Hand-over after the customer visit. The buyer is a two-man workshop that builds show robots to order, each for one owner. They need the body frame, with its centre leg and foot and the drive for the dome, of a cylindrical, radio-controlled hobby robot on three legs. Volume is one a year. The owner will keep altering the body at home, so it must take sanding, drilling and gluing with hand tools. The finished robot weighs 50 kg; our share is 20 kg at most.

Dome, skins and outer legs exist already:
- The skins sit on a 452 mm circle, 480 mm from end to end. Their back door spans 70 degrees. Switching off, charging and changing the battery happen through it.
- Each outer leg ends in a plain 3/4 inch pipe, 26.9 mm, pointing inward 383 mm above the body's lower end. We may drill it. The legs hold that axis about 690 mm above the floor with the body leaning back 18 degrees, and we must hold the lean. At its lower end the body may be 430 mm across the shoulders.
- The dome weighs 6 kg and takes four M5 screws on a 403 mm circle. It turns without end, at 200 degrees a second and 3 N m. Visitors will grab it, and that must not break the drive.

The centre foot has no drive. It follows in any direction on hard, dry indoor floors and takes changes of slope of 8 degrees either way. At a threshold it may, rarely, see 2500 N.

The electrics run on 12 V and draw up to 50 W for an hour's show. Eight accessories are switched by radio. A lost signal stops the dome. One switch stops everything, including the drive feet, which have their own battery with a 12 V contactor and need two radio channels.

We have a normal one-off shop with saws, welding, printers, lathe, mill, router and paint, and suppliers for castings, sheet work, mouldings, springs and circuit boards.

---

## What a threshold does to a leaning body

The hard case is 2500 N under the centre foot with the body leaning 18 degrees. That is 2500 × cos 18° = 2380 N along the body and 2500 × sin 18° = 773 N across it. The shoulder axis is 690 mm above the floor. With 140 mm from floor to ankle pin, 550 / cos 18° = 578 mm remain, so I put the pin 577 mm from the shoulder axis, which is 194 mm below the body.

The 773 N then twists the body about the shoulders with 446 N m, or 223 N m at each leg's pipe. A friction clamp would have to hold 223 / 0.01345 = 16.6 kN at the pipe's surface, which at a friction of 0.15 means 110 kN of squeeze. An M10 bolt across the pipe sees 223 / 0.0269 = 8.3 kN at each shear plane, about 160 MPa in its thread. So the pipes get drilled, and each enters a milled steel block with a close 10.2 mm bolt hole.

I don't want this twist to pass through the body's glue joints, which nobody can inspect. The blocks slide on two steel risers, 95 mm apart and 32 mm behind the body's axis, which lead straight down to the centre leg. They are 3/4 inch pipe too, so tees and a nipple from the plumber's shelf join them to the leg. If the risers take everything, each bends with (773 N × 555 mm + 2380 N × 32 mm) / 2 = 253 N m just below its block. The medium 2.6 mm wall gives 230 MPa there and the heavy 3.2 mm wall 200 MPa, both over the 195 where pipe to EN 10255 yields. At the tee's mouth even the heavy wall sees about 245 MPa at its thread root if the plywood helps nothing. So the risers are 26.9 × 3.2 mm tube in S355, with a yield of 355 MPa. A turned steel foot in each tee's lower mouth is bolted to the leg's angle and keeps the spine from swinging about the nipple.

## A round body that can be sanded

Plywood suits an owner with hand tools. The alternative is welded 20 × 20 × 2 steel tube. Ten uprights and three hoops take about 9 m, or 10 kg, against some 6 kg estimated for the whole plywood frame. With 11 kg of leg, foot, drive and electrics that breaks the 20 kg limit, and it can't be sanded.

The ends are an 18 mm base plate and top ring. Between them stand ten 12 × 33 mm ribs, six of them full height, at 37, 67, 113, 137 and 166 degrees to each side of the back door's middle. The first pair frames the door. A lower ring ties them all at 118 mm. Ribs and ring are notched into each other, 15 mm from the rib's outside and 18 mm from the ring's inside, so a rib pushes in from within and both end up flush under the skin.

Two 18 mm side plates, 314 mm apart inside, rest on the leg pipes through 28 mm holes. Half of 2380 N on 26.9 × 18 mm is 2.5 MPa, which is light for plywood. The base plate has flats 428 mm apart for the legs.

For one frame a year there is no mould, and no fixture beyond a few drill jigs: the router cuts all the wood from files. It leaves round inside corners, so mortises are made longer than what they hold, and laps get dog-bones.

The centre leg is glued from a 22 mm core and two 18 mm cheeks, 124 mm wide. Two 40 × 4 steel angles hold it to the base.

## A foot that follows

One swivel castor with, say, 40 mm of trail must swing through 80 mm whenever the robot reverses, and it throws the nose sideways. Three ball castors have no trail. They sit under an aluminium plate, one 74 mm behind the pin and two 74 mm ahead, so the foot needs a free ankle to keep all three down.

The leg's tongue turns in a milled aluminium fork on a 10 mm shoulder screw. Plywood gives a pressed bush no lasting seat, so the two dry bushes sit in 4 mm steel straps let into the tongue: 2500 / (12 × 8) = 26 MPa. Two dowels and epoxy lead the load on into the leg. The foot swings between 8 and 28 degrees toe down from square, which leaves 10 degrees either way in the 18 degree stance. With much more room toe up, I estimate that a hard push backward against a sill of more than 5 mm could fold the foot, and the robot might fall on someone. Flats on the leg's cheeks land on the fork as stops, about 37 mm from the pin. With all the load on one end of the foot that is 2500 × 74 / 37 = 5 kN, about 7 MPa on the wood.

## Turning a dome that gets grabbed

The dome sits on a bought aluminium turntable with a 390 mm bore, rated at 150 kg. A toothed ring would be the obvious drive, but a visitor pulling 50 N at 200 mm puts 10 N m on the dome. Through 4.9:1 that is 2 N m on a gearbox good for 1.1. I use a friction wheel instead, about 80 mm over two rubber rings, inside the bore.

The motor hangs on an acetal arm. A 36 N spring with a 73.5 mm lever presses the wheel, 44 mm from the pivot, with 36 × 73.5 / 44 = 60 N. The dome's 3 N m needs 15 N at the ring. In the worse direction that drag eases the wheel off to 51 N, so a friction of 0.31 is enough. At 0.5 it slips at about 4.5 N m. In the other direction the drag pulls the wheel in harder, so there the controller's current limit, set to 3.5 A, protects the gearbox when the motor drives against a held dome.

## Wires, and what the door reaches

A 12 V, 6 Ah pack is strapped into a tray on the far side plate. Beside it are a fuse board and the accessory strips. On the near side a folded panel carries the relay board with eight outputs, the receiver and its modules. The panel's edge, aimed at the middle of the door, holds the master switch, the charge jack and a five-pin socket for the drive feet. That socket carries two radio channels and a switched 12 V for the contactor. The leads to the switch and to the dome's controller run in clips under the boards' shelf. The motor's leads have a loop for the arm's 6 degrees, and no cable crosses the dome's joint.

## Order of work

The leg is built on the bench with tees, feet and angles, lowered through the base and bolted. Ribs and lower ring are glued up as a cage and set in the base. The side plates slide down inside it, then the top ring closes it. Risers, blocks, foot, dome drive and battery follow, held by threads, bolts and a strap. The motor comes out once the dome is off.

## What holds and what doesn't

- Mass: met, 17 kg by estimate against 20, which leaves 3 kg for the stronger parts still to come.
- Skins, 452 by 480 mm: met; only the dome's turntable, by 7 mm, and its drive wheel, by 5 mm, stand above them. Lower end: met, 428 mm of 430. Back door: met, just over 70 degrees clear between the first ribs.
- Hand tools: met for the body.
- Shoulder height: met, 577 × cos 18° + 140 = 689 mm. The cross bolts hold the lean: with the foot on its toe-up stop they see 160 × (446 + 185) / 446 = 226 MPa, and class 8.8 yields in shear at about 370. For the legs' drilled pipes this isn't shown; the buyer has to tell us their wall, so that we can work it out before release.
- Dome: 200 rpm / 4.9 gives about 245 degrees a second against 200, met. 3 N m is met with rubber at 0.31 or better. The 6 kg and the screw circle are met.
- A grabbed dome: not met. A sudden twist in the tightening direction can put 1.7 N m on the gearbox before the wheel slips, and it is good for 1.1. The wheel needs a slip clutch set between 3 / 4.9 = 0.61 and 1.1 N m. It has to sit round the hub, as the dome leaves only 2 mm above the wheel, and is to be tested.
- Slope changes: met, 10 degrees either way against 8. Following in any direction: to be tested on the finished robot.
- An hour at 50 W: met, 72 Wh gives 1.4 hours.
- Eight outputs, switching off, charging in place and battery change through the door: met. Lost signal and the common stop: wired for, to be tried on the finished robot.
- 2500 N at the foot: not met, to be tested once changed. With all three castors down the rear one takes half, 1250 N, against a working rating of 100 kg. The risers then stay under their yield, at 245 of 355 MPa. But with the foot on its toe-up stop and all the load on the front castors, 2500 N × 74 mm = 185 N m more goes into the leg. Each riser then bends with 162 + 93 = 255 N m at the tee's mouth, which is about 385 MPa at its thread root and over yield. A 4 mm wall brings that down to about 300 MPa. The feet under the tees are too thin as well: 242 N m over the 72 mm from nipple to angle is 3.36 kN, which bends their 16 mm stems with 3.36 kN × 33 mm = 111 N m. That is 276 MPa in S235; a 20 mm stem sees about 140. The nipple's thread has yet to be worked out for the same load. Each castor must also be rated for 2500 N, as one may meet a sill alone; taller castors would move the pin, and over 76 mm wide the front two would touch. Their 6 mm plate has to be checked for 2500 N on one front castor.

There is one more weakness. A hard push backward against a sill of more than 5 mm turns the foot against its toe-up stop. The load of such a push on the stop and the risers has to be worked out before release, as it adds to the 773 N across the body, and a foot on its stop also passes its twist into the leg. Until then, sills are to be taken forward. And without its outer legs the frame cannot stand, so it has to be chocked on the bench.

The model that follows still lacks:
- castors rated for 2500 N each, on a plate checked for it: no release without them, for safety
- risers with a 4 mm wall, or more if the backward push asks for it, on feet with a 20 mm stem, and a nipple whose thread is checked for the same load: no release without them either, for safety
- the slip clutch: no release either, as a grab could break the gearbox

design.py (build123d, millimetres) builds the pieces and their assembly, and ends with product, the parts list, where each made piece names the folder of its shop programs. Its other words: bodies: what moves as one, the first standing still; joins: how the copies of a body hold; joints: a tree, each at 0 in the pose drawn; holds_by: the pair that keeps a setting, or hand, or load; stops: copies that meet at the end of a range; couples: gears, screws, belts and cables; springs: their two ends; cables: drawn only; order: each copy with the way it comes from, and how far; show: about six seconds of the product at work; stands: false if it is held, hung or bolted down; mounted: what a wall, door or bench holds; slack: loose by nature, but captive; part_of: the larger machine; carries: the load of its use; yearly: how many are made in a year; spec: the ratings, loads, sizes and flows of such a product; drives: what moves each axis. Part 1 of 3:

FILE: design.py
"""Body coordinates: x from the base plate toward the dome, y along the shoulders, z toward the back door.
Angles round the body count from the middle of the back door toward +y."""
import math

from build123d import *


# ---- Frame ----
BODY_R = 226
BODY_L = 480
PLATE_T = 18
RIB_T = 12
RIB_DEPTH = 33
RIB_R = BODY_R - RIB_DEPTH
LAP = 15  # depth of a rib's half lap
PLAY = 0.2  # in glued wood joints
CORNER_R = 3.5  # left by the router in mortises
RELIEF_R = 3.1  # dog-bones in the corners of laps
DOOR_RIB, SIDE_RIB, SHORT_RIB, FRONT_RIB = 37, 67, 113, 137
VENT_RIB = 166
RING_X = 118
SEGMENT_X = 290
ARCH_X = 330
SHELVES_X = (384, 438)
BASE_FLAT = 214
OPENING = (176, 268)
BASE_MORTISE = 12
BAY_R = 182  # the rim is thinned from here outward, behind the skins' vents and ports
BAY_WALL = 6
DOOR_BAY_END = -9
BASE_SPARE_HOLES = ((77, 147), (-39, 169))
TOP_X = BODY_L - PLATE_T
TOP_BORE_R = 151
TOP_MORTISE = 7
RECESS_DEPTH = 5
RECESS_R = 222  # clear of the turntable, which its six sunk screws centre and hold
SEAT_X = BODY_L - RECESS_DEPTH
MOTOR_BAY = ((48, 135), (12, 184), (-44, 184), (-44, 135))
MOTOR_BAY_R = 12
LEAD_HOLE = (31, 183, 12)
SPARE_HOLES = ((53, 166), (78, 154))
RIM_GROOVE_R, RIM_GROOVE_W, RIM_GROOVE_DEPTH, RIM_GROOVE_ENDS = 213, 8, 1.5, (-102, -76)
SIDE_Y = 157
SIDE_FRONT, SIDE_BACK, SIDE_WAIST = -66, 100, 80
SIDE_TENON = 110
SIDE_GROOVE = 9
SIDE_SCREWS = (-35, 35)
SIDE_SEAM_X, SIDE_SEAM_W, SIDE_SEAM_DEPTH = 142, 2, 0.5
SIDE_SPARE_HOLE = (157, 64)
SHOULDER_X = 383
SHOULDER_HOLE = 28
LEG_WIRE_HOLE = (363, 26, 10)
PILOT_2, PILOT_3, PILOT_4 = 1.6, 2.1, 2.8
CLEAR = {3: 3.4, 4: 4.5, 5: 5.5, 6: 6.6, 8: 9, 10: 11}
LEAD_IN, SMALL_EDGE = 0.5, 0.4
SINK = {3: 6, 4: 9.2}  # for wood screws and ISO 10642 heads

# ---- Centre leg and spine ----
LEG_W = 124
CORE_T, CHEEK_T = 22, 18
LEG_Y = CORE_T / 2 + CHEEK_T
LEG_TOP, LEG_KNEE = 122, -138
ANKLE_X = -194
TOE_UP = -8  # so this end, too, is toe down from square: a sill that is met backward can't fold the foot
TOE_DOWN = 28
LEAN = 18  # of the body on three legs, which leaves the foot 10 degrees for crests and sills
STOP_REACH, NOSE_R = 48, 130  # the cheeks' flats land on the fork, out to so far from the pin
TONGUE_R, TONGUE_W = 16, 54  # round the pin, and across it
STRAP_T, STRAP_L = 4, 85  # steel, let into both faces of the tongue
DOWEL_D, DOWELS = 8, (45, STRAP_L)  # from the pin
ANGLE_W, ANGLE_T, ANGLE_L = 40, 4, 340
ANGLE_BOLT_Y, ANGLE_BOLT_Z = 52, 152
LEG_BOLT_X, LEG_BOLT_Z = 42, 49
PIPE_D, PIPE_WALL, NIPPLE_WALL = 26.9, 3.2, 2.6  # 3/4 inch: S355 tube for the risers, medium pipe to EN 10255 for the nipple
PIPE_SCREW, PIPE_PITCH, PIPE_THREAD, PIPE_RUN_OUT = 26.44, 1.814, 17, 3  # G 3/4 and Rp 3/4, 14 threads an inch
PIPE_GRIP = 14
NIPPLE_HOLE, TEE_HOLE = 27.2, 38
TEE_X, TEE_ARM, TEE_D, TEE_BEAD_D, TEE_BEAD = 94, 33, 33, 37, 8
RISER_Y, RISER_Z = LEG_Y + TEE_BEAD_D / 2, 32
RISER_X = TEE_X + TEE_ARM - PIPE_GRIP
RISER_L = 315
NIPPLE_L = 60
SPINE_FOOT_D, SPINE_FOOT_THREAD = 16, 20
SPINE_FOOT_L = TEE_X - TEE_ARM + PIPE_GRIP - PLATE_T - ANGLE_T
SPINE_FOOT_TAP = (8, 18.5, 22)  # size, thread and drill depth
TOMMY_D, TOMMY_Z = 4, 28  # a cross hole for a bar that turns the foot
CLAMP_L, CLAMP_W, CLAMP_CORNER_R, CLAMP_BORE = 44, 40, 3, 27.4
CLAMP_BOLT_HOLE = 10.2  # the M10 cross bolt fits closely, as it holds the leg's angle
CLAMP_SCREW, CLAMP_SCREWS = 6, (-12, 12)  # set screws on the riser

# ---- Centre foot: x toward the toe, z toward the leg, origin on the ankle pin ----
PIN_D, PIN_L, PIN_HEAD, PIN_HEAD_H, PIN_THREAD = 10, 50, 16, 7, 13  # shoulder screw ISO 7379
BUSH_D, BUSH_L, BUSH_FLANGE, BUSH_WALL = 12, 9, 18, 1
FORK_Y = CORE_T / 2 + BUSH_WALL + 0.2
FORK_T = 24
FORK_W = 2 * (FORK_Y + FORK_T)
FORK_TOP, FORK_BOTTOM = 16, -17
FORK_TOP_L, FORK_BOTTOM_L = 100, 142
FORK_EDGE_R = 2
FORK_FLOOR, FORK_WINDOW, FORK_WINDOW_R = 2, 108, 5.5  # the slot's floor, and the tongue's way through it
PIN_SINK, PIN_SCREW = 8, 8
PIN_COUNTERBORE = (PIN_HEAD + 1, PIN_SINK + 0.2)
PIN_SEAT = PIN_L - (FORK_T - PIN_SINK) - 2 * FORK_Y  # how far the shoulder enters the far cheek
SHELL_HOLES, SHELL_THREAD = ((-38, 5), (38, 5)), 5  # for the foot's shell
FOOT_PLATE_T = 6
ANKLE_PLATE = (146, 76)
CASTER_PLATE = (196, 118)
STUD_X, FORK_BOLT_X, FOOT_BOLT_Y = 28, 50, FORK_Y + FORK_T / 2
STUD_L, STUD_GRIP = 80, 16
FORK_TAPS = {8: (STUD_X, 18.5, 22), 6: (FORK_BOLT_X, 14.5, 18)}  # place, thread and drill depth
SPACER_D, SPACER_BORE, SPACER_L = 14, 8.5, 24
ANKLE_PLATE_Z = FORK_BOTTOM - FOOT_PLATE_T
CASTER_PLATE_Z = ANKLE_PLATE_Z - SPACER_L - FOOT_PLATE_T
CASTERS = ((-74, 0), (74, -38), (74, 38))
CASTER_H, CASTER_BALL, CASTER_NECK, CASTER_RIM, CASTER_STEM = 87, 57, 43, 74, 20
CASTER_LUG_R, CASTER_SEAM = 36, -61
BALL_Z = CASTER_BALL / 2 - CASTER_H

# ---- Dome drive: u along the rim and v outward, turned to the motor's side ----
TURNTABLE_D, TURNTABLE_BORE, TURNTABLE_RACE, TURNTABLE_T, TURNTABLE_LIFT = 441, 390, 416, 11, 1
TURNTABLE_SCREW_R, TURNTABLE_SCREWS = 214.5, range(30, 360, 60)
DOME_SCREW, DOME_SCREW_R, DOME_SCREWS = 5, 201.5, range(0, 360, 90)  # tapped for the dome's base ring
DRIVE_ANGLE = -6
TYRE_BORE, TYRE_CORD, TYRE_GROOVE = 74, 3, 3.15
TYRE_SQUEEZE = 0.3
TYRE_SEAT = TYRE_BORE + 1  # the rings are stretched on
WHEEL_V = TURNTABLE_BORE / 2 - TYRE_BORE / 2 - TYRE_CORD + TYRE_SQUEEZE
DOME_RATIO = TURNTABLE_BORE / (TYRE_BORE + 2 * TYRE_CORD)  # the wheel runs inside the ring, so both turn the same way
WHEEL_D, WHEEL_W, HUB_D, HUB_L = 78, 8.5, 18, 12
WHEEL_BORE_L = 17  # blind: the wheel stops on the shaft's end, 2 under the dome's seat
TYRE_Z = (HUB_L + 2.3, HUB_L + 6.2)
SET_SCREW, SET_SCREW_Z = 4, 6
PIVOT, BLOCK_BOLT = (-44, 168), (-72, 161)
ARM_POST, FRAME_POST = (33, 167), (19, 214)
ARM_T, ARM_PLAY, ARM_SWING = 10, 0.15, 6
ARM_RADII = (14, 30, 9, 4)  # round the pivot, motor, post and heel
BLOCK_U, BLOCK_V, BLOCK_STEP, BLOCK_T, BLOCK_R = (-84, -29), (143, 189), -60, 20, 6
PIVOT_D = 18
SLEEVE_D, SLEEVE_BORE, SLEEVE_L = PIVOT_D - 0.1, 6.2, ARM_T + 2 * ARM_PLAY
COLLAR_D, COLLAR_T, COLLAR_SINK = 26, 2, 1.5  # the sleeve's collar bears on the plywood and keeps the arm off it
REBATE = SLEEVE_L + COLLAR_T - COLLAR_SINK
ARM_X = TOP_X - REBATE + ARM_PLAY
BLOCK_WASHER, BLOCK_COUNTERBORE = (18, 6.4, 1.6), (18.5, 5)
GEARBOX_D, GEARBOX_L, CAN_D, CAN_L, TAIL_D, TAIL_L = 51, 34, 40, 66, 30, 16
MOTOR_PILOT, MOTOR_BOLT_R, SHAFT_D, SHAFT_L, SHAFT_FLAT = 13, 19, 6, 30, 2.5
WHEEL_X = ARM_X + SHAFT_L - WHEEL_BORE_L
SPRING_D, SPRING_WIRE, SPRING_COILS, SPRING_FREE = 8, 1.2, 24, 41.2
SPRING_X = 444.4
SPRING_EYE = 2 + SPRING_WIRE / 2  # from an M4 post's middle to the wire of the hook round it
SPRING_L = round(math.dist(ARM_POST, FRAME_POST) + 2 * SPRING_EYE + 0.05, 1)

# ---- Electrics ----
BATTERY = (147, 107, 38)
BATTERY_X, BATTERY_Z = 170, 41
CHARGE_PORT, CHARGE_PLUG = (51, 9), (5.5, 9.5, 8, 14)  # in the pack's upper end; the barrel's and the grip's diameter and length
T_PLUG, T_PLUG_AT = (22, 13, 8), (108, 135, 78)
TRAY_WALL, TRAY_PLAY, TRAY_FLOOR = 20, 0.5, (44, 56)  # the floor's start and width leave the pack's leads free
TRAY_SCREWS = [(x, y) for x in (25, 120) for y in (14, 47)]
BELT_Y, BELT_W, BELT_T, BELT_LAP = 61, 25, 1.5, 60  # the battery's strap passes behind the tray, beyond the side plate's edge
SHELF_X, SHELF_L, SHELF_Y, SHELF_TOP, SHELF_GROOVE = 36, 270, 68, 29, 9
PCB_T, PCB_CORNER_R, STANDOFF = 1.6, 1.5, 5
POLE = 5.08
FUSE_BOARD_X, FUSE_BOARD_Y = 40, 76
FUSE_BOARD = ((0, 0), (126, 0), (126, 23), (58, 23), (58, 60), (0, 60))
FUSE_BOARD_HOLES = ((5, 5), (5, 55), (53, 42), (72, 18.5), (121, 18.5))
BUS_POLES, BUS_AT = 16, (76, 8)
BATTERY_PLUG, SWITCH_PLUG, DOME_PLUG, RELAY_PLUG = (44, 53), (7, 42), (7, 29), (7, 16)  # middles of the terminals
STRIP_X, STRIP_Y = 234, 84  # two strips, end to end, a finger's room before the battery
PLINTH, PLINTH_HOUSING, PLINTH_PILOT_DEPTH = (130, 20, 25), 3, 11
PLINTH_TOP = SHELF_TOP - PLINTH_HOUSING + PLINTH[2]
CLIPS_X, CLIP_Y = (80, 270), 92  # under the shelf
PANEL_X, PANEL_L, PANEL_W, PANEL_T, PANEL_CORNER_R = 150, 212, 68, 2, 3
PANEL_TILT, PANEL_BEND_R, PANEL_FLANGE, PANEL_Z = 45, 2, 32, 96
PANEL_SCREWS, PANEL_SCREW_DROP = (20, 106, 192), 22
FASCIA_W = 36  # folded from the panel's free edge, square to the middle of the back door
SWITCH_AT, JACK_AT, SOCKET_AT = [(x, FASCIA_W / 2) for x in (60, 100, 135)]
RELAY_BOARD, RELAY_BOARD_AT = (110, 62), (60, 35)
RELAY_BOARD_HOLES = [(x, y) for x in (-51, 51) for y in (-27, 27)]
RELAY_SUPPLY, RELAY_HEADER, RELAY_LINK = (-41.5, -25), (-50.5, 7), ((-36, -10), (48, -10))
RELAY_OUTPUTS, RELAY_CHANNELS = (6, -25), 8
RECEIVER, RECEIVER_AT = (36, 20, 12), (189, 47)
REGULATOR, REGULATOR_AT = (38, 24, 13), (186, 17)
DECODER, DECODER_AT = (38, 20, 12), (137, 14)
CONTROLLER_ANGLE = -48
CONTROLLER_V, CONTROLLER_W = (160, 213), 52
CONTROLLER_SINK = (170, 192, 44, 34)  # from, to, width, height
MOUNT, MOUNT_U, MOUNT_V = (20, 18, 15), 14, 207
CONTROLLER_X = TOP_X - MOUNT[2]

# Master switch
ROCKER_SWITCH_L = 31  # rim length, in front of the panel
ROCKER_SWITCH_W = 25  # rim width
ROCKER_SWITCH_RIM = 2.2  # rim thickness
ROCKER_SWITCH_CUT_L = 28.5  # cut-out length
ROCKER_SWITCH_CUT_W = 22  # cut-out width
ROCKER_SWITCH_PANEL_MIN = 0.8  # thinnest panel
ROCKER_SWITCH_PANEL_MAX = 3  # thickest panel
ROCKER_SWITCH_DEPTH = 17  # body depth behind the panel's front, without the tabs
ROCKER_SWITCH_TILT = 8  # tilt of the rocker to either side
ROCKER_SWITCH_TAB_W = 6.3  # width of the push-on tabs
ROCKER_SWITCH_TAB_L = 9  # length of the tabs
ROCKER_SWITCH_TABS = [[0, 0], [10, 0]]  # tabs' places, x and y
SWITCH_CUT = (ROCKER_SWITCH_CUT_L + 0.2, ROCKER_SWITCH_CUT_W)

# Accessory strips
TERMINAL_STRIP_POLES = 8  # poles
TERMINAL_STRIP_PITCH = 8  # pitch
TERMINAL_STRIP_L = 63  # length
TERMINAL_STRIP_W = 16.5  # width, along the wires
TERMINAL_STRIP_H = 13  # height
TERMINAL_STRIP_HOLE = 2.7  # fixing hole between poles
TERMINAL_STRIP_TUBE = 4.4  # brass tube diameter
TERMINAL_STRIP_BORE = 2.8  # wire hole
TERMINAL_STRIP_SCREW = 2.5  # clamp screw thread
TERMINAL_STRIP_HEAD = 4.0  # clamp screw's head, slotted, held in its shaft
TERMINAL_STRIP_SY = 4.2  # screws from the middle, along the wires

# Cable clips
P_CLIP_NYLON_D = 7  # diameter of the cable or bundle that it holds
P_CLIP_NYLON_W = 10  # width of the band
P_CLIP_NYLON_T = 1.2  # thickness of the band
P_CLIP_NYLON_BEND = 1  # inner radius of the upper leg's bend
P_CLIP_NYLON_HOLE = 4.4  # screw hole
P_CLIP_NYLON_HX = 11.5  # from the cable's axis to the screw
P_CLIP_NYLON_END = 16.5  # from the cable's axis to the legs' end

# Charge jack, for a 5.5 x 2.5 barrel plug
JACK_PIN = 2.45  # centre pin
JACK_MOUTH = 6.3  # opening for the plug
JACK_FLANGE = 13.8  # flange diameter
JACK_FLANGE_H = 2  # flange height
JACK_NECK = 12  # major diameter of the neck's thread
JACK_FLATS = 11  # across the neck's two flats
JACK_LEN = 14  # neck length behind the panel's front
JACK_DEEP = 10  # depth that the plug enters
JACK_PANEL = 2
JACK_NUT = 14  # nut, across flats
JACK_NUT_H = 4.3  # nut height
JACK_TAGS = [[0, 0], [0, -4], [0, 4]]  # solder tags, as [x, y]: centre pin, sleeve, switch
JACK_TAG = [2.2, 0.4, 4.5]  # tag: width, thickness, length
JACK_HOLE = JACK_NECK + 0.2

# Drive socket, M12 A with five female contacts
SOCKET_SPOTS = [(1.945, 1.945), (-1.945, 1.945), (-1.945, -1.945), (1.945, -1.945), (0, 0)]  # contacts' places, x and y
SOCKET_PIND = 1  # pin diameter of the plug
SOCKET_KEYS = [90]
SOCKET_KEYW = 0.9
SOCKET_MATE = 12  # inner thread, which takes the screw of a cable plug with pins, pitch 1 mm
SOCKET_CORE = 8.4  # insert diameter
SOCKET_DEEP = 9  # depth of the room for the plug
SOCKET_THREAD = 16  # thread in the panel
SOCKET_FACE = 4  # front end above the seat
SOCKET_TAIL = 15  # housing behind the seat
SOCKET_CUP = 4  # length of the solder ends
SOCKET_L = 23  # length overall
SOCKET_FLANGE = 20  # flange diameter
SOCKET_FZ = 0  # where the flange begins
SOCKET_FT = 4  # flange thickness
SOCKET_NUT = 19  # nut across flats
SOCKET_NZ = -5  # where the nut begins
SOCKET_NUTT = 3  # nut thickness
SOCKET_HOLE = SOCKET_THREAD + 0.2

UP = (Align.CENTER, Align.CENTER, Align.MIN)
DOWN = (Align.CENTER, Align.CENTER, Align.MAX)


def polar(r, angle):
    """A place on a plate or ring."""
    return r * math.sin(math.radians(angle)), r * math.cos(math.radians(angle))


def turned(point, angle):
    """A place that is given across and along the radius at this angle."""
    (u, v), (s, c) = point, polar(1, angle)
    return u * c + v * s, v * c - u * s


def both(*angles):
    return [side * a for a in angles for side in (-1, 1)]


def radial(angles, r):
    """Places whose y points outward."""
    return [Location((*polar(r, a), 0), -a) for a in angles]


def lap(width, depth):
    """A notch whose floor lies on y = 0 and which opens toward +y, with dog-bones."""
    inset = RELIEF_R / math.sqrt(2) - 0.05
    with BuildSketch() as notch:
        Rectangle(width, depth, align=(Align.CENTER, Align.MIN))
        with Locations((inset - width / 2, inset), (width / 2 - inset, inset)):
            Circle(RELIEF_R)
    return notch.sketch


def sector(start, end, inset):
    """All that lies between the radii at two angles, less an inset from each."""
    half = (end - start) / 2
    apex = Vector(polar(inset / math.sin(math.radians(half)), start + half))
    with BuildSketch() as wedge:
        Polygon(apex, *[apex + Vector(polar(2 * BODY_R, a)) for a in (end, start + half, start)], align=None)
    return wedge.sketch


# ---- Frame ----
BASE_RIBS, TOP_RIBS = both(DOOR_RIB, SIDE_RIB, SHORT_RIB, FRONT_RIB, VENT_RIB), both(DOOR_RIB, SIDE_RIB, FRONT_RIB)


def mortises(angles):
    """Seats for the ends of the ribs."""
    with BuildSketch() as seats:
        with Locations(*radial(angles, RIB_R - CORNER_R)):
            RectangleRounded(RIB_T + PLAY, RIB_DEPTH + 12, CORNER_R, align=(Align.CENTER, Align.MIN))
    return seats.sketch


def side_grooves():
    with BuildSketch() as grooves:
        with GridLocations(2 * SIDE_Y + PLATE_T, 1, 2, 1):
            RectangleRounded(PLATE_T + PLAY, SIDE_TENON + 2 * CORNER_R, CORNER_R)
    return grooves.sketch


def base_bays():
    with BuildSketch() as bays:
        for start, end in ((-SIDE_RIB, -DOOR_RIB), (DOOR_BAY_END, DOOR_RIB), (DOOR_RIB, SIDE_RIB)):
            add(sector(start, end, RIB_T / 2 + BAY_WALL))
        Circle(BODY_R + 9, mode=Mode.INTERSECT)
        Circle(BAY_R, mode=Mode.SUBTRACT)
        fillet(bays.vertices(), 6)
    return bays.sketch


def make_base_plate():
    with BuildPart() as plate:
        with BuildSketch():
            Circle(BODY_R)
            Rectangle(2 * BASE_FLAT, 3 * BODY_R, mode=Mode.INTERSECT)
            RectangleRounded(*OPENING, 6, mode=Mode.SUBTRACT)
        extrude(amount=PLATE_T)
        for pockets, depth in ((mortises(BASE_RIBS), BASE_MORTISE), (base_bays(), BASE_MORTISE), (side_grooves(), SIDE_GROOVE)):
            with BuildSketch(Plane.XY.offset(PLATE_T)):
                add(pockets)
            extrude(amount=-depth, mode=Mode.SUBTRACT)
        with GridLocations(2 * ANGLE_BOLT_Y, 2 * ANGLE_BOLT_Z, 2, 2):
            Hole(CLEAR[8] / 2)
        with Locations(*BASE_SPARE_HOLES):
            Hole(CLEAR[4] / 2)
    return plate.part


TOP_SCREWS = [(side * (SIDE_Y + PLATE_T / 2), v) for side in (-1, 1) for v in SIDE_SCREWS]
BLOCK_BOLTS = [turned(p, DRIVE_ANGLE) for p in (PIVOT, BLOCK_BOLT)]
MOUNT_SCREWS = [turned((u, MOUNT_V), CONTROLLER_ANGLE) for u in (-MOUNT_U, MOUNT_U)]
TOP_SINKS = [(TOP_SCREWS, 4, 8.4), ([turned(FRAME_POST, DRIVE_ANGLE)], 4, SINK[4])]
TURNTABLE_PILOTS = [polar(TURNTABLE_SCREW_R, a) for a in TURNTABLE_SCREWS]
TURNTABLE_PILOT_DEPTH, MOUNT_PILOT_DEPTH = 10, 10


def rim_groove():
    start, end = RIM_GROOVE_ENDS
    with BuildSketch() as groove:
        with BuildLine(mode=Mode.PRIVATE):
            middle = CenterArc((0, 0), RIM_GROOVE_R, 90 - end, end - start)
        SlotArc(middle, RIM_GROOVE_W)
    return groove.sketch


def make_top_ring():
    with BuildPart() as ring:
        with BuildSketch() as outline:
            Circle(BODY_R)
            Circle(TOP_BORE_R, mode=Mode.SUBTRACT)
            Polygon(*MOTOR_BAY, align=None, mode=Mode.SUBTRACT)
            fillet([v for v in outline.vertices() if v.Y > 100], MOTOR_BAY_R)
        extrude(amount=PLATE_T)
        for pockets in (mortises(TOP_RIBS), side_grooves()):
            extrude(pockets, amount=TOP_MORTISE, dir=(0, 0, 1), mode=Mode.SUBTRACT)
        extrude(rim_groove(), amount=RIM_GROOVE_DEPTH, dir=(0, 0, 1), mode=Mode.SUBTRACT)
        with Locations(BLOCK_BOLTS[0]):  # seat of the pivot sleeve's collar
            Cylinder((COLLAR_D + PLAY) / 2, COLLAR_SINK, align=UP, mode=Mode.SUBTRACT)
        with Locations((0, 0, PLATE_T)):  # seat of the 441 mm turntable
            Cylinder(RECESS_R, RECESS_DEPTH, align=DOWN, mode=Mode.SUBTRACT)
        with Locations((0, 0, PLATE_T - RECESS_DEPTH)):
            for places, size, head in TOP_SINKS:
                with Locations(*places):
                    CounterSinkHole(CLEAR[size] / 2, head / 2, counter_sink_angle=90)
            with Locations(*BLOCK_BOLTS):
                CounterBoreHole(CLEAR[6] / 2, BLOCK_COUNTERBORE[0] / 2, BLOCK_COUNTERBORE[1])
            with Locations(*TURNTABLE_PILOTS):
                Hole(PILOT_4 / 2, TURNTABLE_PILOT_DEPTH)
            with Locations(LEAD_HOLE[:2]):
                Hole(LEAD_HOLE[2] / 2)
            with Locations(*SPARE_HOLES):
                Hole(CLEAR[4] / 2)
        with Locations(*MOUNT_SCREWS):
            Hole(PILOT_3 / 2, MOUNT_PILOT_DEPTH)
    return ring.part


SIDE_END = TOP_X + TOP_MORTISE
SIDE_PILOT_DEPTH, PANEL_PILOT_DEPTH = 27, 15
PANEL_PILOTS = [(PANEL_X + x, PANEL_Z - PANEL_SCREW_DROP) for x in PANEL_SCREWS]
TRAY_PILOTS = [(BATTERY_X + x, BATTERY_Z + y) for x, y in TRAY_SCREWS]


def side_plate():
    """What both side plates share; x along the body, y toward the back."""
    inset, half, waist = RELIEF_R / math.sqrt(2) - 0.05, SIDE_TENON / 2, RING_X + RIB_T
    with BuildPart() as plate:
        with BuildSketch():
            Polygon((PLATE_T, SIDE_FRONT), (TOP_X, SIDE_FRONT), (TOP_X, SIDE_BACK), (waist, SIDE_BACK), (waist, SIDE_WAIST), (PLATE_T, SIDE_WAIST), align=None)
            with Locations((PLATE_T - SIDE_GROOVE, 0)):
                Rectangle(SIDE_END - PLATE_T + SIDE_GROOVE, SIDE_TENON, align=(Align.MIN, Align.CENTER))
            corners = [(x, side * (half + inset)) for x in (PLATE_T - inset, TOP_X + inset) for side in (-1, 1)]
            with Locations(*corners, (waist - inset, SIDE_WAIST + inset)):
                Circle(RELIEF_R, mode=Mode.SUBTRACT)
            with Locations((SHOULDER_X, 0)):  # passes the outer leg's 3/4 inch pipe
                Circle(SHOULDER_HOLE / 2, mode=Mode.SUBTRACT)
        extrude(amount=PLATE_T)
        with Locations(*[Location((SIDE_END, y, PLATE_T / 2), (0, 90, 0)) for y in SIDE_SCREWS]):
            Hole(PILOT_4 / 2, SIDE_PILOT_DEPTH)
    return plate.part


def make_near_side_plate():
    with BuildPart() as plate:
        add(side_plate())
        with Locations(LEG_WIRE_HOLE[:2]):
            Hole(LEG_WIRE_HOLE[2] / 2)
        with Locations(*PANEL_PILOTS):
            Hole(PILOT_3 / 2, PANEL_PILOT_DEPTH)
    return plate.part


def shelf_groove():
    with BuildSketch() as groove:
        with Locations((SHELF_X + SHELF_L / 2, SHELF_TOP - RIB_T / 2)):
            RectangleRounded(SHELF_L + 2 * CORNER_R, RIB_T + PLAY, CORNER_R)
    return groove.sketch


def make_far_side_plate():
    with BuildPart() as plate:
        add(side_plate())
        with BuildSketch(Plane.XY.offset(PLATE_T)):
            add(shelf_groove())
        extrude(amount=-SHELF_GROOVE, mode=Mode.SUBTRACT)
        with Locations((SIDE_SEAM_X, 0, PLATE_T)):
            Box(SIDE_SEAM_W, 3 * SIDE_BACK, SIDE_SEAM_DEPTH, align=DOWN, mode=Mode.SUBTRACT)
        with Locations(SIDE_SPARE_HOLE):
            Hole(CLEAR[4] / 2)
        with Locations(*[(*p, PLATE_T) for p in TRAY_PILOTS]):
            Hole(PILOT_3 / 2, PANEL_PILOT_DEPTH)
    return plate.part


def rib(end, laps):
    """x along the body, y outward; a lap at the rib's very end is an open corner."""
    start = PLATE_T - BASE_MORTISE
    with BuildPart() as strip:
        with BuildSketch():
            with Locations((start, 0)):
                Rectangle(end - start, RIB_DEPTH, align=Align.MIN)
            for x in laps:
                past = RIB_T if x + RIB_T == end else 0
                with Locations((x + (RIB_T + past) / 2, RIB_DEPTH - LAP)):
                    add(lap(RIB_T + PLAY + past, RIB_DEPTH), mode=Mode.SUBTRACT)
        extrude(amount=RIB_T)
    return strip.part


def make_door_rib():
    return rib(SIDE_END, [RING_X])


def make_side_rib():
    return rib(SIDE_END, [RING_X, SEGMENT_X])


def make_short_rib():
    return rib(SEGMENT_X + RIB_T, [RING_X, SEGMENT_X])


def make_front_rib():
    return rib(SIDE_END, [RING_X, ARCH_X, *SHELVES_X])


def make_vent_rib():
    return rib(ARCH_X + RIB_T, [RING_X, ARCH_X])


def ring_piece(start, end, between=()):
    """A piece of ring from the rib at one angle to the rib at another, lapped over them and over those between."""
    with BuildPart() as piece:
        with BuildSketch():
            with BuildSketch(mode=Mode.PRIVATE) as room:
                Circle(RIB_R)
                with GridLocations(2 * (SIDE_Y + PLATE_T + RIB_DEPTH / 2), 1, 2, 1):  # filled out to the side plates
                    Rectangle(RIB_DEPTH, 2 * polar(RIB_R, SIDE_RIB)[1], mode=Mode.SUBTRACT)
            Circle(BODY_R)
            add(room.sketch, mode=Mode.SUBTRACT)
            if end - start > 180:
                add(sector(end - 360, start, RIB_T / 2), mode=Mode.SUBTRACT)
            else:
                add(sector(start, end, -RIB_T / 2), mode=Mode.INTERSECT)
            for angle, past in ((start, -RIB_T), (end, RIB_T), *[(a, 0) for a in between]):
                with Locations(Location((*turned((past / 2, BODY_R - LAP), angle), 0), 180 - angle)):
                    add(lap(RIB_T + PLAY + abs(past), RIB_DEPTH), mode=Mode.SUBTRACT)
        extrude(amount=RIB_T)
    return piece.part


def make_lower_ring():
    return ring_piece(DOOR_RIB, 360 - DOOR_RIB, both(SIDE_RIB, SHORT_RIB, FRONT_RIB, VENT_RIB))


def make_shoulder_segment():
    return ring_piece(SIDE_RIB, SHORT_RIB)


def make_vent_arch():
    return ring_piece(FRONT_RIB, 360 - FRONT_RIB, both(VENT_RIB))


def make_arm_shelf():
    return ring_piece(FRONT_RIB, 360 - FRONT_RIB)


SHELF_SCREWS = [(FUSE_BOARD_X + x, FUSE_BOARD_Y + y) for x, y in FUSE_BOARD_HOLES]
STRIPS_X = both(TERMINAL_STRIP_POLES * TERMINAL_STRIP_PITCH / 2)
STRIP_SCREWS = [(middle + x, 0) for middle in STRIPS_X for x in both(3 * TERMINAL_STRIP_PITCH)]
CLIP_SCREWS = [(x, CLIP_Y + P_CLIP_NYLON_HX) for x in CLIPS_X]


def plinth_housing():
    with BuildSketch() as housing:
        with Locations((STRIP_X, STRIP_Y)):
            RectangleRounded(PLINTH[0] + PLAY, PLINTH[1] + PLAY, CORNER_R)
    return housing.sketch


def make_board_shelf():
    with BuildPart() as shelf:
        with BuildSketch():
            with Locations((SHELF_X, SHELF_Y)):
                Rectangle(SHELF_L, SIDE_Y + SHELF_GROOVE - SHELF_Y, align=Align.MIN)
        extrude(amount=RIB_T)
        fillet(shelf.edges().filter_by(Axis.Z).group_by(Axis.Y)[0], 4)
        with BuildSketch(Plane.XY.offset(RIB_T)):
            add(plinth_housing())
        extrude(amount=-PLINTH_HOUSING, mode=Mode.SUBTRACT)
        for places, pilot in ((SHELF_SCREWS, PILOT_3), (CLIP_SCREWS, PILOT_4)):
            with Locations(*places):
                Hole(pilot / 2)
    return shelf.part


def make_strip_plinth():
    with BuildPart() as plinth:
        with BuildSketch():
            RectangleRounded(*PLINTH[:2], CORNER_R)
        extrude(amount=PLINTH[2])
        with Locations(*[(*p, PLINTH[2]) for p in STRIP_SCREWS]):
            Hole(PILOT_2 / 2, PLINTH_PILOT_DEPTH)
    return plinth.part


# ---- Centre leg and spine ----
LEG_BOLTS = [(LEG_BOLT_X, side * LEG_BOLT_Z) for side in (-1, 1)]


def strap_pocket():
    """Open at the tongue's tip."""
    with BuildSketch() as pocket:
        with Locations((ANKLE_X + (STRAP_L - TONGUE_R) / 2, 0)):
            SlotCenterToCenter(STRAP_L + TONGUE_R, 2 * TONGUE_R + PLAY)
    return pocket.sketch


def make_leg_core():
    half, tongue = LEG_W / 2, TONGUE_W / 2
    tip = ANKLE_X - TONGUE_R / math.cos(math.asin(TONGUE_R / tongue))
    with BuildPart() as core:
        with BuildSketch() as outline:
            Polygon((tip, 0), (ANKLE_X, -tongue), (LEG_KNEE, -half), (LEG_TOP, -half), (LEG_TOP, half), (LEG_KNEE, half), (ANKLE_X, tongue), align=None)
            fillet(outline.vertices().group_by(Axis.X)[0], TONGUE_R)
        extrude(amount=CORE_T)
        with BuildSketch(Plane.XY, Plane.XY.offset(CORE_T - STRAP_T)):
            add(strap_pocket())
        extrude(amount=STRAP_T, mode=Mode.SUBTRACT)
        with Locations((ANKLE_X, 0)):
            Hole((BUSH_D + PLAY) / 2)
        with Locations(*[(ANKLE_X + x, 0) for x in DOWELS]):
            Hole((DOWEL_D + PLAY) / 2)
        with Locations((TEE_X, RISER_Z)):
            Hole(NIPPLE_HOLE / 2)
        with Locations(*LEG_BOLTS):
            Hole(CLEAR[8] / 2)
    return core.part


def make_tongue_strap():  # carries the bush, and leads its load up between the leg's cheeks
    with BuildPart() as strap:
        with BuildSketch():
            with Locations((STRAP_L / 2, 0)):
                SlotCenterToCenter(STRAP_L, 2 * TONGUE_R)
        extrude(amount=STRAP_T)
        Hole(BUSH_D / 2)
        with Locations(*[(x, 0) for x in DOWELS]):
            Hole(DOWEL_D / 2)
    return strap.part


def make_leg_cheek():
    """Its round end has a flat on each side, which lies on the fork's top at that end of the foot's swing."""
    half, pin = LEG_W / 2, Vector(ANKLE_X, 0)
    toe = pin + Vector(FORK_TOP, -STOP_REACH).rotate(Axis.Z, TOE_UP)
    heel = pin + Vector(FORK_TOP, STOP_REACH).rotate(Axis.Z, -TOE_DOWN)
    nose = pin + Vector(FORK_TOP / math.cos(math.radians(TOE_UP + TOE_DOWN) / 2), 0).rotate(Axis.Z, (TOE_UP - TOE_DOWN) / 2)
    with BuildPart() as cheek:
        with BuildSketch():
            with BuildLine():
                Polyline((LEG_KNEE, -half), (LEG_TOP, -half), (LEG_TOP, half), (LEG_KNEE, half))
                FilletPolyline(toe, nose, heel, radius=NOSE_R)
                TangentArc((LEG_KNEE, -half), toe, tangent=Vector(-1, 0))
                TangentArc(heel, (LEG_KNEE, half), tangent=heel - nose)
            make_face()
        extrude(amount=CHEEK_T)
        with Locations((TEE_X, RISER_Z)):  # takes the tee's branch
            Hole(TEE_HOLE / 2)
        with Locations(*LEG_BOLTS):
            Hole(CLEAR[8] / 2)
    return cheek.part


ANGLE_BASE_HOLES = [(ANGLE_BOLT_Y - LEG_Y, 0, z) for z in both(ANGLE_BOLT_Z)] + [(RISER_Y - LEG_Y, 0, z) for z in both(RISER_Z)]
ANGLE_LEG_HOLES = [(0, LEG_BOLT_X - PLATE_T, z) for z in both(LEG_BOLT_Z)]


def make_leg_angle():
    with BuildPart() as angle:
        with BuildSketch():
            Rectangle(ANGLE_W, ANGLE_T, align=Align.MIN)
            Rectangle(ANGLE_T, ANGLE_W, align=Align.MIN)
        extrude(amount=ANGLE_L / 2, both=True)
        with Locations(*[Location(p, (90, 0, 0)) for p in ANGLE_BASE_HOLES], *[Location(p, (0, 90, 0)) for p in ANGLE_LEG_HOLES]):
            Hole(CLEAR[8] / 2)
    return angle.part


def tube(outside, bore, length, edge=0.0):
    with BuildPart() as piece:
        Cylinder(outside / 2, length, align=UP)
        if edge:
            chamfer(piece.edges().filter_by(GeomType.CIRCLE), edge)
        Hole(bore / 2)
    return piece.part


PIPE_EDGE = 1.2


def pipe(length, wall, threaded, *ends):
    """ends: where it is turned down for the thread, as places whose z points into the pipe."""
    with BuildPart() as piece:
        Cylinder(PIPE_D / 2, length, align=UP)
        with Locations(*ends):
            add(tube(2 * PIPE_D, PIPE_SCREW, threaded), mode=Mode.SUBTRACT)
        rims = piece.edges().group_by(Axis.Z)
        chamfer(rims[0] + rims[-1], PIPE_EDGE)
        Hole(PIPE_D / 2 - wall)
    return piece.part


def make_riser():  # the lower end has a G 3/4 thread for the tee's Rp 3/4, parallel and set with thread lock
    return pipe(RISER_L, PIPE_WALL, PIPE_THREAD + PIPE_RUN_OUT, Pos(0, 0, 0))


def make_pipe_nipple():
    return pipe(NIPPLE_L, NIPPLE_WALL, PIPE_THREAD, Pos(0, 0, 0), Pos(0, 0, NIPPLE_L) * Rot(180, 0, 0))


def make_spine_foot():  # G 3/4, screwed into the tee until it meets the leg angle
    size, tapped, drilled = SPINE_FOOT_TAP
    with BuildPart() as foot:
        with Locations((0, 0, SPINE_FOOT_L)):
            Cylinder(PIPE_SCREW / 2, SPINE_FOOT_THREAD, align=DOWN)
        chamfer(foot.edges().filter_by(GeomType.CIRCLE), PIPE_EDGE)
        Cylinder(SPINE_FOOT_D / 2, SPINE_FOOT_L, align=UP)
        chamfer(foot.edges().group_by(Axis.Z)[0], SMALL_EDGE)
        with Locations(Rot(180, 0, 0)):
            Hole(size / 2, tapped)
            Hole((size - PITCH[size]) / 2, drilled)
        with Locations(Location((0, 0, TOMMY_Z), (0, 90, 0))):
            Hole(TOMMY_D / 2)
    return foot.part


def make_tee():
    """The run lies along x, the branch points to -z."""
    mouths = [Location((0, 0, 0), turn) for turn in ((0, 90, 0), (0, -90, 0), (180, 0, 0))]
    with BuildPart() as tee:
        Cylinder(TEE_D / 2, 2 * TEE_ARM, rotation=(0, 90, 0))
        Cylinder(TEE_D / 2 - 0.5, TEE_ARM, align=DOWN)
        with Locations(*[m * Pos(0, 0, TEE_ARM) for m in mouths]):
            Cylinder(TEE_BEAD_D / 2, TEE_BEAD, align=DOWN)
        Cylinder(PIPE_SCREW / 2, 2 * TEE_ARM, rotation=(0, 90, 0), mode=Mode.SUBTRACT)
        Cylinder(PIPE_SCREW / 2 - 2, TEE_ARM, align=DOWN, mode=Mode.SUBTRACT)
        with Locations((0, 0, -TEE_ARM)):
            Cylinder(PIPE_SCREW / 2, PIPE_THREAD, align=UP, mode=Mode.SUBTRACT)
    return tee.part


CLAMP_TAPS = [(0, RISER_Z + CLAMP_W / 2, z) for z in CLAMP_SCREWS]


def make_shoulder_clamp():
    """One bore slides on the riser, along z; the other, from +x, takes the outer leg's 3/4 inch pipe, and a bolt goes through that pipe."""
    with BuildPart() as clamp:
        with BuildSketch() as outline:
            with Locations((0, -CLAMP_L / 2)):
                Rectangle(CLAMP_W, RISER_Z + CLAMP_L / 2, align=(Align.CENTER, Align.MIN))
            fillet(outline.vertices().group_by(Axis.Y)[0], CLAMP_CORNER_R)
            with Locations((0, RISER_Z)):
                Circle(CLAMP_W / 2)
        extrude(amount=CLAMP_L / 2, both=True)
        with Locations((0, RISER_Z, CLAMP_L / 2), Location((0, RISER_Z, -CLAMP_L / 2), (180, 0, 0)), Location((CLAMP_W / 2, 0, 0), (0, 90, 0))):
            CounterSinkHole(CLAMP_BORE / 2, CLAMP_BORE / 2 + LEAD_IN, counter_sink_angle=90)
        Hole(CLAMP_BOLT_HOLE / 2)
        with Locations(*[Location(p, (-90, 0, 0)) for p in CLAMP_TAPS]):
            Hole(CLAMP_SCREW / 2, CLAMP_W / 2)
    return clamp.part


# ---- Centre foot ----
def fork_window():
    with BuildSketch(Plane.XZ) as window:
        RectangleRounded(FORK_WINDOW, 2 * FORK_Y, FORK_WINDOW_R)
    return window.sketch


FORK_HOLES = {size: [(x, FORK_BOTTOM, z) for x in both(place) for z in both(FOOT_BOLT_Y)] for size, (place, _, _) in FORK_TAPS.items()}


def make_ankle_fork():
    """One block, reamed through before it is slotted; y points to the leg, z to the pin's head."""
    with BuildPart() as fork:
        with BuildSketch() as side:
            Polygon((-FORK_BOTTOM_L / 2, FORK_BOTTOM), (FORK_BOTTOM_L / 2, FORK_BOTTOM), (FORK_TOP_L / 2, FORK_TOP), (-FORK_TOP_L / 2, FORK_TOP), align=None)
            fillet(side.vertices().group_by(Axis.Y)[-1], FORK_EDGE_R)
            fillet(side.vertices().group_by(Axis.Y)[0], FORK_EDGE_R / 2)
        extrude(amount=FORK_W / 2, both=True)
        with BuildSketch(Plane.ZY):  # the slot, with a lead-in for the tongue
            wall = [(FORK_Y, FORK_FLOOR), (FORK_Y, FORK_TOP - LEAD_IN), (FORK_Y + LEAD_IN, FORK_TOP)]
            Polygon(*wall, *[(-z, y) for z, y in reversed(wall)], align=None)
        extrude(amount=FORK_BOTTOM_L / 2, both=True, mode=Mode.SUBTRACT)
        extrude(fork_window(), amount=FORK_TOP - FORK_BOTTOM, both=True, mode=Mode.SUBTRACT)
        Hole(PIN_SCREW / 2)
        with Locations((0, 0, FORK_W / 2)):
            CounterBoreHole(PIN_D / 2, PIN_COUNTERBORE[0] / 2, PIN_COUNTERBORE[1], PIN_SINK + PIN_L)
        with Locations((0, 0, FORK_W / 2 - PIN_COUNTERBORE[1])):
            CounterSinkHole(PIN_D / 2, PIN_D / 2 + LEAD_IN, 1, counter_sink_angle=90)
        with Locations(*SHELL_HOLES):
            Hole(SHELL_THREAD / 2)
        for size, (_, tapped, drilled) in FORK_TAPS.items():
            with Locations(*[Location(p, (90, 0, 0)) for p in FORK_HOLES[size]]):
                Hole(size / 2, tapped)
                Hole((size - PITCH[size]) / 2, drilled)
    return fork.part


def make_ankle_plate():
    with BuildPart() as plate:
        with BuildSketch():
            RectangleRounded(*ANKLE_PLATE, 2)
            for size, (place, _, _) in FORK_TAPS.items():
                with GridLocations(2 * place, 2 * FOOT_BOLT_Y, 2, 2):
                    Circle(CLEAR[size] / 2, mode=Mode.SUBTRACT)
        extrude(amount=FOOT_PLATE_T)
    return plate.part


def make_caster_plate():
    with BuildPart() as plate:
        with BuildSketch():
            RectangleRounded(*CASTER_PLATE, 2)
            with GridLocations(2 * STUD_X, 2 * FOOT_BOLT_Y, 2, 2):
                Circle(CLEAR[8] / 2, mode=Mode.SUBTRACT)
            with Locations(*CASTERS):
                Circle(CLEAR[10] / 2, mode=Mode.SUBTRACT)
        extrude(amount=FOOT_PLATE_T)
    return plate.part


def make_foot_spacer():
    return tube(SPACER_D, SPACER_BORE, SPACER_L, SMALL_EDGE)


def make_caster_housing():
    neck, rim = CASTER_NECK / 2, CASTER_RIM / 2
    with BuildPart() as housing:
        with BuildSketch(Plane.XZ) as half:
            Polygon((0, CASTER_STEM), (0, -72), (28, -72), (32, -66), (rim, -65), (rim, -56), (neck + 1, -39), (neck, -36), (neck, 0), (5, 0), (5, CASTER_STEM), align=None)
            fillet([v for v in half.vertices() if v.X > 30], 1.5)
        revolve(axis=Axis.Z)
        with Locations((0, 0, CASTER_SEAM)):  # between the cup and the ring that keeps the ball in
            Torus(rim, 0.8, mode=Mode.SUBTRACT)
            with PolarLocations(CASTER_LUG_R, 4, 45):
                Cylinder(5.5, 9)
        with Locations((0, 0, -56.5)), PolarLocations(CASTER_LUG_R, 4, 45):
            Cylinder(3.5, 8, align=UP, mode=Mode.SUBTRACT)
        with Locations((0, 0, BALL_Z)):
            Sphere(CASTER_BALL / 2 + 0.1, mode=Mode.SUBTRACT)
    return housing.part


def make_caster_screws():
    with BuildPart() as heads:
        with Locations((0, 0, -56.5)), PolarLocations(CASTER_LUG_R, 4, 45):
            Cylinder(3.2, 2.6, align=UP)
        fillet(heads.edges().group_by(Axis.Z)[-1], 1.4)
    return heads.part


def make_caster_ball():
    with BuildPart() as ball:
        Sphere(CASTER_BALL / 2)
    return ball.part


def make_ankle_pin():
    with BuildPart() as pin:
        with BuildSketch(Plane.XZ):
            r, top = PIN_D / 2 - 0.02, PIN_L + PIN_HEAD_H
            Polygon((0, -PIN_THREAD), (3.3, -PIN_THREAD), (4, 0.7 - PIN_THREAD), (4, -2.8), (3.1, -2.8), (3.1, 0), (r - 0.3, 0), (r, 0.3), (r, PIN_L), (PIN_HEAD / 2, PIN_L),
                    (PIN_HEAD / 2, top - 0.6), (PIN_HEAD / 2 - 0.6, top), (0, top), align=None)
        revolve(axis=Axis.Z)
        with BuildSketch(Plane.XY.offset(top)):
            RegularPolygon(2.5, 6, major_radius=False)
        extrude(amount=-4.2, mode=Mode.SUBTRACT)
    return pin.part


def make_ankle_bush():
    with BuildPart() as bush:
        Cylinder(BUSH_D / 2, BUSH_L - BUSH_WALL, align=DOWN)
        chamfer(bush.edges().group_by(Axis.Z)[0], 0.3)
        Cylinder(BUSH_FLANGE / 2, BUSH_WALL, align=UP)
        Hole(PIN_D / 2 + 0.02)
    return bush.part


# ---- Dome drive ----
def make_turntable_outer():
    with BuildPart() as ring:
        add(tube(TURNTABLE_D, TURNTABLE_RACE + 0.2, TURNTABLE_T, 0.5))
        with Locations(*[(*p, TURNTABLE_T) for p in TURNTABLE_PILOTS]):
            CounterSinkHole(CLEAR[4] / 2, 4, counter_sink_angle=90)
    return ring.part


DOME_HOLES = [polar(DOME_SCREW_R, a) for a in DOME_SCREWS]


def make_turntable_inner():
    with BuildPart() as ring:
        add(tube(TURNTABLE_RACE, TURNTABLE_BORE, TURNTABLE_T, 0.5))
        with Locations(*DOME_HOLES):
            Hole(DOME_SCREW / 2)
    return ring.part


MOTOR_SCREWS = [polar(MOTOR_BOLT_R, a) for a in range(45, 360, 90)]
ARM_SCREWS = [(u, WHEEL_V + v) for u, v in MOTOR_SCREWS]


def make_motor_arm():
    heel = Vector(PIVOT) + Vector(BLOCK_STEP - PIVOT[0] + ARM_RADII[3], -16).rotate(Axis.Z, ARM_SWING)  # meets the block when the wheel is pulled off
    circles = list(zip((Vector(PIVOT), Vector(0, WHEEL_V), Vector(ARM_POST), heel), ARM_RADII))
    rim = [circles[k] for k in (3, 1, 2, 1, 0)]
    with BuildPart() as arm:
        with BuildSketch():
            sides = []
            for (a, r), (b, s) in zip(rim, rim[1:] + rim[:1]):  # straight sides, tangent to the round ends
                out = (b - a).normalized().rotate(Axis.Z, -math.degrees(math.acos((r - s) / (b - a).length)))
                sides += [a + out * r, b + out * s]
            Polygon(*sides, align=None)
            for centre, r in circles:
                with Locations(centre):
                    Circle(r)
        extrude(amount=ARM_T)
        with Locations((*PIVOT, ARM_T)):
            CounterSinkHole(PIVOT_D / 2, PIVOT_D / 2 + LEAD_IN, counter_sink_angle=90)
        with Locations((0, WHEEL_V)):
            Hole((MOTOR_PILOT + 0.25) / 2)
        with Locations(*[(*p, ARM_T) for p in (*ARM_SCREWS, ARM_POST)]):
            CounterSinkHole(CLEAR[4] / 2, SINK[4] / 2, counter_sink_angle=90)
    return arm.part


def make_pivot_block():
    with BuildPart() as block:
        with BuildSketch():
            with Locations((BLOCK_U[0], BLOCK_V[0])):
                RectangleRounded(BLOCK_U[1] - BLOCK_U[0], BLOCK_V[1] - BLOCK_V[0], BLOCK_R, align=Align.MIN)
        extrude(amount=BLOCK_T)
        with Locations((BLOCK_STEP, 0, BLOCK_T)):  # the arm swings in this rebate
            Box(BODY_R, BODY_R, REBATE, align=(Align.MIN, Align.MIN, Align.MAX), mode=Mode.SUBTRACT)
        with Locations(PIVOT, BLOCK_BOLT):
            Hole(CLEAR[6] / 2)
    return block.part


def make_pivot_sleeve():
    with BuildPart() as sleeve:
        Cylinder(SLEEVE_D / 2, SLEEVE_L, align=UP)
        with Locations((0, 0, SLEEVE_L)):
            Cylinder(COLLAR_D / 2, COLLAR_T, align=UP)
        rims = sleeve.edges().group_by(Axis.Z)
        chamfer(rims[0] + rims[-1], SMALL_EDGE)
        Hole(SLEEVE_BORE / 2)
    return sleeve.part


def make_dome_wheel():
    with BuildPart() as wheel:
        with BuildSketch(Plane.XZ):
            Rectangle(HUB_D / 2, HUB_L, align=Align.MIN)
            with Locations((0, HUB_L)):
                Rectangle(WHEEL_D / 2, WHEEL_W, align=Align.MIN)
            Rectangle(SHAFT_D / 2, WHEEL_BORE_L, align=Align.MIN, mode=Mode.SUBTRACT)
            with Locations(*[(TYRE_SEAT / 2, z) for z in TYRE_Z]):
                Rectangle(TYRE_CORD, TYRE_GROOVE, align=(Align.MIN, Align.CENTER), mode=Mode.SUBTRACT)
        revolve(axis=Axis.Z)
        chamfer(wheel.edges().group_by(Axis.Z)[0], SMALL_EDGE)
        with Locations(Location((0, 0, SET_SCREW_Z), (0, 90, 0))):
            Cylinder(SET_SCREW / 2, HUB_D, align=UP, mode=Mode.SUBTRACT)
    return wheel.part


def make_tyre():
    with BuildPart() as tyre:
        Torus((TYRE_BORE + TYRE_CORD) / 2, TYRE_CORD / 2)
    return tyre.part


def make_gearbox():
    with BuildPart() as box:
        Cylinder(GEARBOX_D / 2, GEARBOX_L, align=DOWN)
        fillet(box.edges().filter_by(GeomType.CIRCLE), 2)
        with Locations((0, 0, 5 - GEARBOX_L)):  # seam of the end ring
            Torus(GEARBOX_D / 2, 0.6, mode=Mode.SUBTRACT)
        Cylinder(MOTOR_PILOT / 2, 4, align=UP)
        chamfer(box.edges().group_by(Axis.Z)[-1], LEAD_IN)
        Hole(SHAFT_D / 2 + 0.02, 10)
        with Locations(*MOTOR_SCREWS):
            Hole(2, 9)
    return box.part


MOTOR_TAIL = GEARBOX_L + CAN_L
MOTOR_TAGS = ((-8, 15), (8, 15))


def make_motor_can():
    with BuildPart() as can:
        with Locations((0, 0, -GEARBOX_L)):
            Cylinder(CAN_D / 2, CAN_L, align=DOWN)
        fillet(can.edges().group_by(Axis.Z)[0], 2)
        with Locations((0, 0, 9 - MOTOR_TAIL)):  # seam of the end bell
            Torus(CAN_D / 2, 0.6, mode=Mode.SUBTRACT)
        with Locations((0, 0, -MOTOR_TAIL)):
            Cylinder(TAIL_D / 2 - 2, TAIL_L / 2, align=DOWN)
            Cylinder(3, TAIL_L, align=DOWN)
            with Locations(*MOTOR_TAGS):
                Box(4.8, 0.8, 8, align=DOWN)
            with PolarLocations(15.5, 2):  # heads of the through screws
                Cone(1.5, 2.2, 2, align=DOWN)
    return can.part


def make_motor_shaft():
    with BuildPart() as shaft:
        with Locations((0, 0, -10)):
            Cylinder(SHAFT_D / 2 - 0.01, SHAFT_L + 10, align=UP)
        chamfer(shaft.edges().group_by(Axis.Z)[-1], SMALL_EDGE)
        with Locations((SHAFT_FLAT, 0, SHAFT_L)):
            Box(SHAFT_D, SHAFT_D, 18, align=(Align.MIN, Align.CENTER, Align.MAX), mode=Mode.SUBTRACT)
    return shaft.part

def make_arm_spring():
    with BuildPart() as spring:
        add(tube(SPRING_D, SPRING_D - 2 * SPRING_WIRE, SPRING_L))
        with Locations(*[Location((0, 0, z), (90, 0, 0)) for z in (SPRING_EYE, SPRING_L - SPRING_EYE)]):  # the posts pass through the hooks
            Hole(2.1)
    return spring.part


# ---- Electrics ----
CHARGE_MOUTH = Location((BATTERY[0], *CHARGE_PORT), (0, 90, 0))


def make_battery():
    with BuildPart() as pack:
        Box(*BATTERY, align=Align.MIN)
        fillet(pack.edges(), 2.5)
        with Locations(CHARGE_MOUTH):
            Hole(CHARGE_PLUG[0] / 2, CHARGE_PLUG[1] + 0.5)
    return pack.part


def make_charge_plug():
    barrel, barrel_l, grip, grip_l = CHARGE_PLUG
    with BuildPart() as plug:
        Cone(grip / 2, grip / 2 - 1, grip_l, align=UP)
        Cylinder(barrel / 2, barrel_l, align=DOWN)
        chamfer(plug.edges().group_by(Axis.Z)[0], LEAD_IN)
    return plug.part


def make_battery_plug():
    """Both halves, pushed together."""
    length, width, height = T_PLUG
    with BuildPart() as plug:
        with GridLocations(length / 2 + 0.2, 1, 2, 1):
            Box(length / 2 - 0.2, width, height)
        fillet(plug.edges().filter_by(Axis.X), 1.5)
        Box(1, width - 3, height - 3)
    return plug.part


def fold(length, width):
    """A wall that is bent square up from the edge y = 0 of a sheet which lies on z = 0; width: its flat part."""
    outside = PANEL_BEND_R + PANEL_T
    with BuildPart() as wall:
        with BuildSketch(Plane.XZ):
            Rectangle(length, PANEL_T, align=Align.MIN)
        revolve(axis=Axis((0, 0, outside), (1, 0, 0)), revolution_arc=90)
        with BuildSketch(Plane.XZ.offset(-outside)) as flat:
            with Locations((0, outside)):
                Rectangle(length, width, align=Align.MIN)
            fillet(flat.vertices().group_by(Axis.Y)[-1], PANEL_CORNER_R)
        extrude(amount=PANEL_T)
    return wall.part


TRAY_BACK = (PANEL_BEND_R, PANEL_BEND_R - TRAY_PLAY, BATTERY[0], BATTERY[1] + TRAY_PLAY - PANEL_BEND_R)  # its flat part, from corner to corner


def make_battery_tray():  # open toward the dome
    x0, y0, x1, y1 = TRAY_BACK
    with BuildPart() as tray:
        with Locations((x0, y0)):
            Box(x1 - x0, y1 - y0, PANEL_T, align=Align.MIN)
        with Locations((x0, y1), Location((x1, y0, 0), 180)):
            add(fold(x1 - x0, TRAY_WALL))
        with Locations(Location((x0, TRAY_FLOOR[0], 0), 90)):
            add(fold(TRAY_FLOOR[1], TRAY_WALL))
        with Locations(*[(*p, PANEL_T) for p in TRAY_SCREWS]):
            CounterSinkHole(CLEAR[3] / 2, SINK[3] / 2, counter_sink_angle=90)
    return tray.part


def make_battery_strap():
    length, height = BATTERY[0] + PANEL_T, BATTERY[2] + PANEL_T
    with BuildPart() as strap:
        with BuildSketch(Plane.XZ):
            with Locations((length / 2 - PANEL_T, height / 2)):
                RectangleRounded(length + 2 * BELT_T, height + 2 * BELT_T, BELT_T)
                Rectangle(length, height, mode=Mode.SUBTRACT)
            with Locations((length / 2, height + BELT_T)):  # the end that closes it
                Rectangle(BELT_LAP, BELT_T, align=Align.MIN)
        extrude(amount=-BELT_W)
    return strap.part


PCB_HOLE = 3.2


def make_fuse_board():
    with BuildPart() as board:
        with BuildSketch() as outline:
            Polygon(*FUSE_BOARD, align=None)
            fillet(outline.vertices(), PCB_CORNER_R)
        extrude(amount=PCB_T)
        with Locations(*FUSE_BOARD_HOLES):
            Hole(PCB_HOLE / 2)
    return board.part


def make_relay_board():
    with BuildPart() as board:
        with BuildSketch():
            RectangleRounded(*RELAY_BOARD, PCB_CORNER_R)
        extrude(amount=PCB_T)
        with Locations(*RELAY_BOARD_HOLES):
            Hole(PCB_HOLE / 2)
    return board.part


def make_terminal_strip_housing():
    mid = 1.2 + TERMINAL_STRIP_TUBE / 2
    with BuildPart() as housing:
        with BuildSketch():
            Rectangle(TERMINAL_STRIP_L - 2, TERMINAL_STRIP_HOLE + 2.4)  # the web that joins the poles
        extrude(amount=2.5)
        with GridLocations(TERMINAL_STRIP_PITCH, 1, TERMINAL_STRIP_POLES, 1):
            Box(TERMINAL_STRIP_PITCH - 1, TERMINAL_STRIP_W, mid + TERMINAL_STRIP_TUBE / 2 + 0.8, align=(Align.CENTER, Align.CENTER, Align.MIN))
            with Locations((0, -TERMINAL_STRIP_SY), (0, TERMINAL_STRIP_SY)):
                Cylinder(TERMINAL_STRIP_HEAD / 2 + 1.05, TERMINAL_STRIP_H, align=(Align.CENTER, Align.CENTER, Align.MIN))
        with GridLocations(TERMINAL_STRIP_PITCH, 1, TERMINAL_STRIP_POLES - 1, 1):
            Cylinder(TERMINAL_STRIP_HOLE / 2, 3 * TERMINAL_STRIP_H, mode=Mode.SUBTRACT)  # for the fixing screws, whose heads sit between the towers
        with GridLocations(TERMINAL_STRIP_PITCH, 1, TERMINAL_STRIP_POLES, 1):
            with Locations(Location((0, 0, mid), (90, 0, 0))):
                Cylinder(TERMINAL_STRIP_TUBE / 2 + 0.03, TERMINAL_STRIP_W + 1, mode=Mode.SUBTRACT)
            with Locations((0, -TERMINAL_STRIP_SY, mid), (0, TERMINAL_STRIP_SY, mid)):
                Cylinder(TERMINAL_STRIP_SCREW / 2 + 0.5, TERMINAL_STRIP_H, align=(Align.CENTER, Align.CENTER, Align.MIN), mode=Mode.SUBTRACT)
            with Locations((0, -TERMINAL_STRIP_SY, mid + TERMINAL_STRIP_TUBE / 2), (0, TERMINAL_STRIP_SY, mid + TERMINAL_STRIP_TUBE / 2)):
                Cylinder(TERMINAL_STRIP_HEAD / 2 + 0.25, TERMINAL_STRIP_H, align=(Align.CENTER, Align.CENTER, Align.MIN), mode=Mode.SUBTRACT)  # room for the head to come down
    return housing.part


def make_terminal_strip_tubes():
    with BuildPart() as tubes:
        with GridLocations(TERMINAL_STRIP_PITCH, 1, TERMINAL_STRIP_POLES, 1):
            with Locations(Location((0, 0, 1.2 + TERMINAL_STRIP_TUBE / 2), (90, 0, 0))):
                Cylinder(TERMINAL_STRIP_TUBE / 2, TERMINAL_STRIP_W - 4)
                Cylinder(TERMINAL_STRIP_BORE / 2, TERMINAL_STRIP_W, mode=Mode.SUBTRACT)
            with Locations((0, -TERMINAL_STRIP_SY, 1.2 + TERMINAL_STRIP_TUBE / 2), (0, TERMINAL_STRIP_SY, 1.2 + TERMINAL_STRIP_TUBE / 2)):
                Cylinder(TERMINAL_STRIP_SCREW / 2 + 0.03, TERMINAL_STRIP_H, align=(Align.CENTER, Align.CENTER, Align.MIN), mode=Mode.SUBTRACT)
    return tubes.part
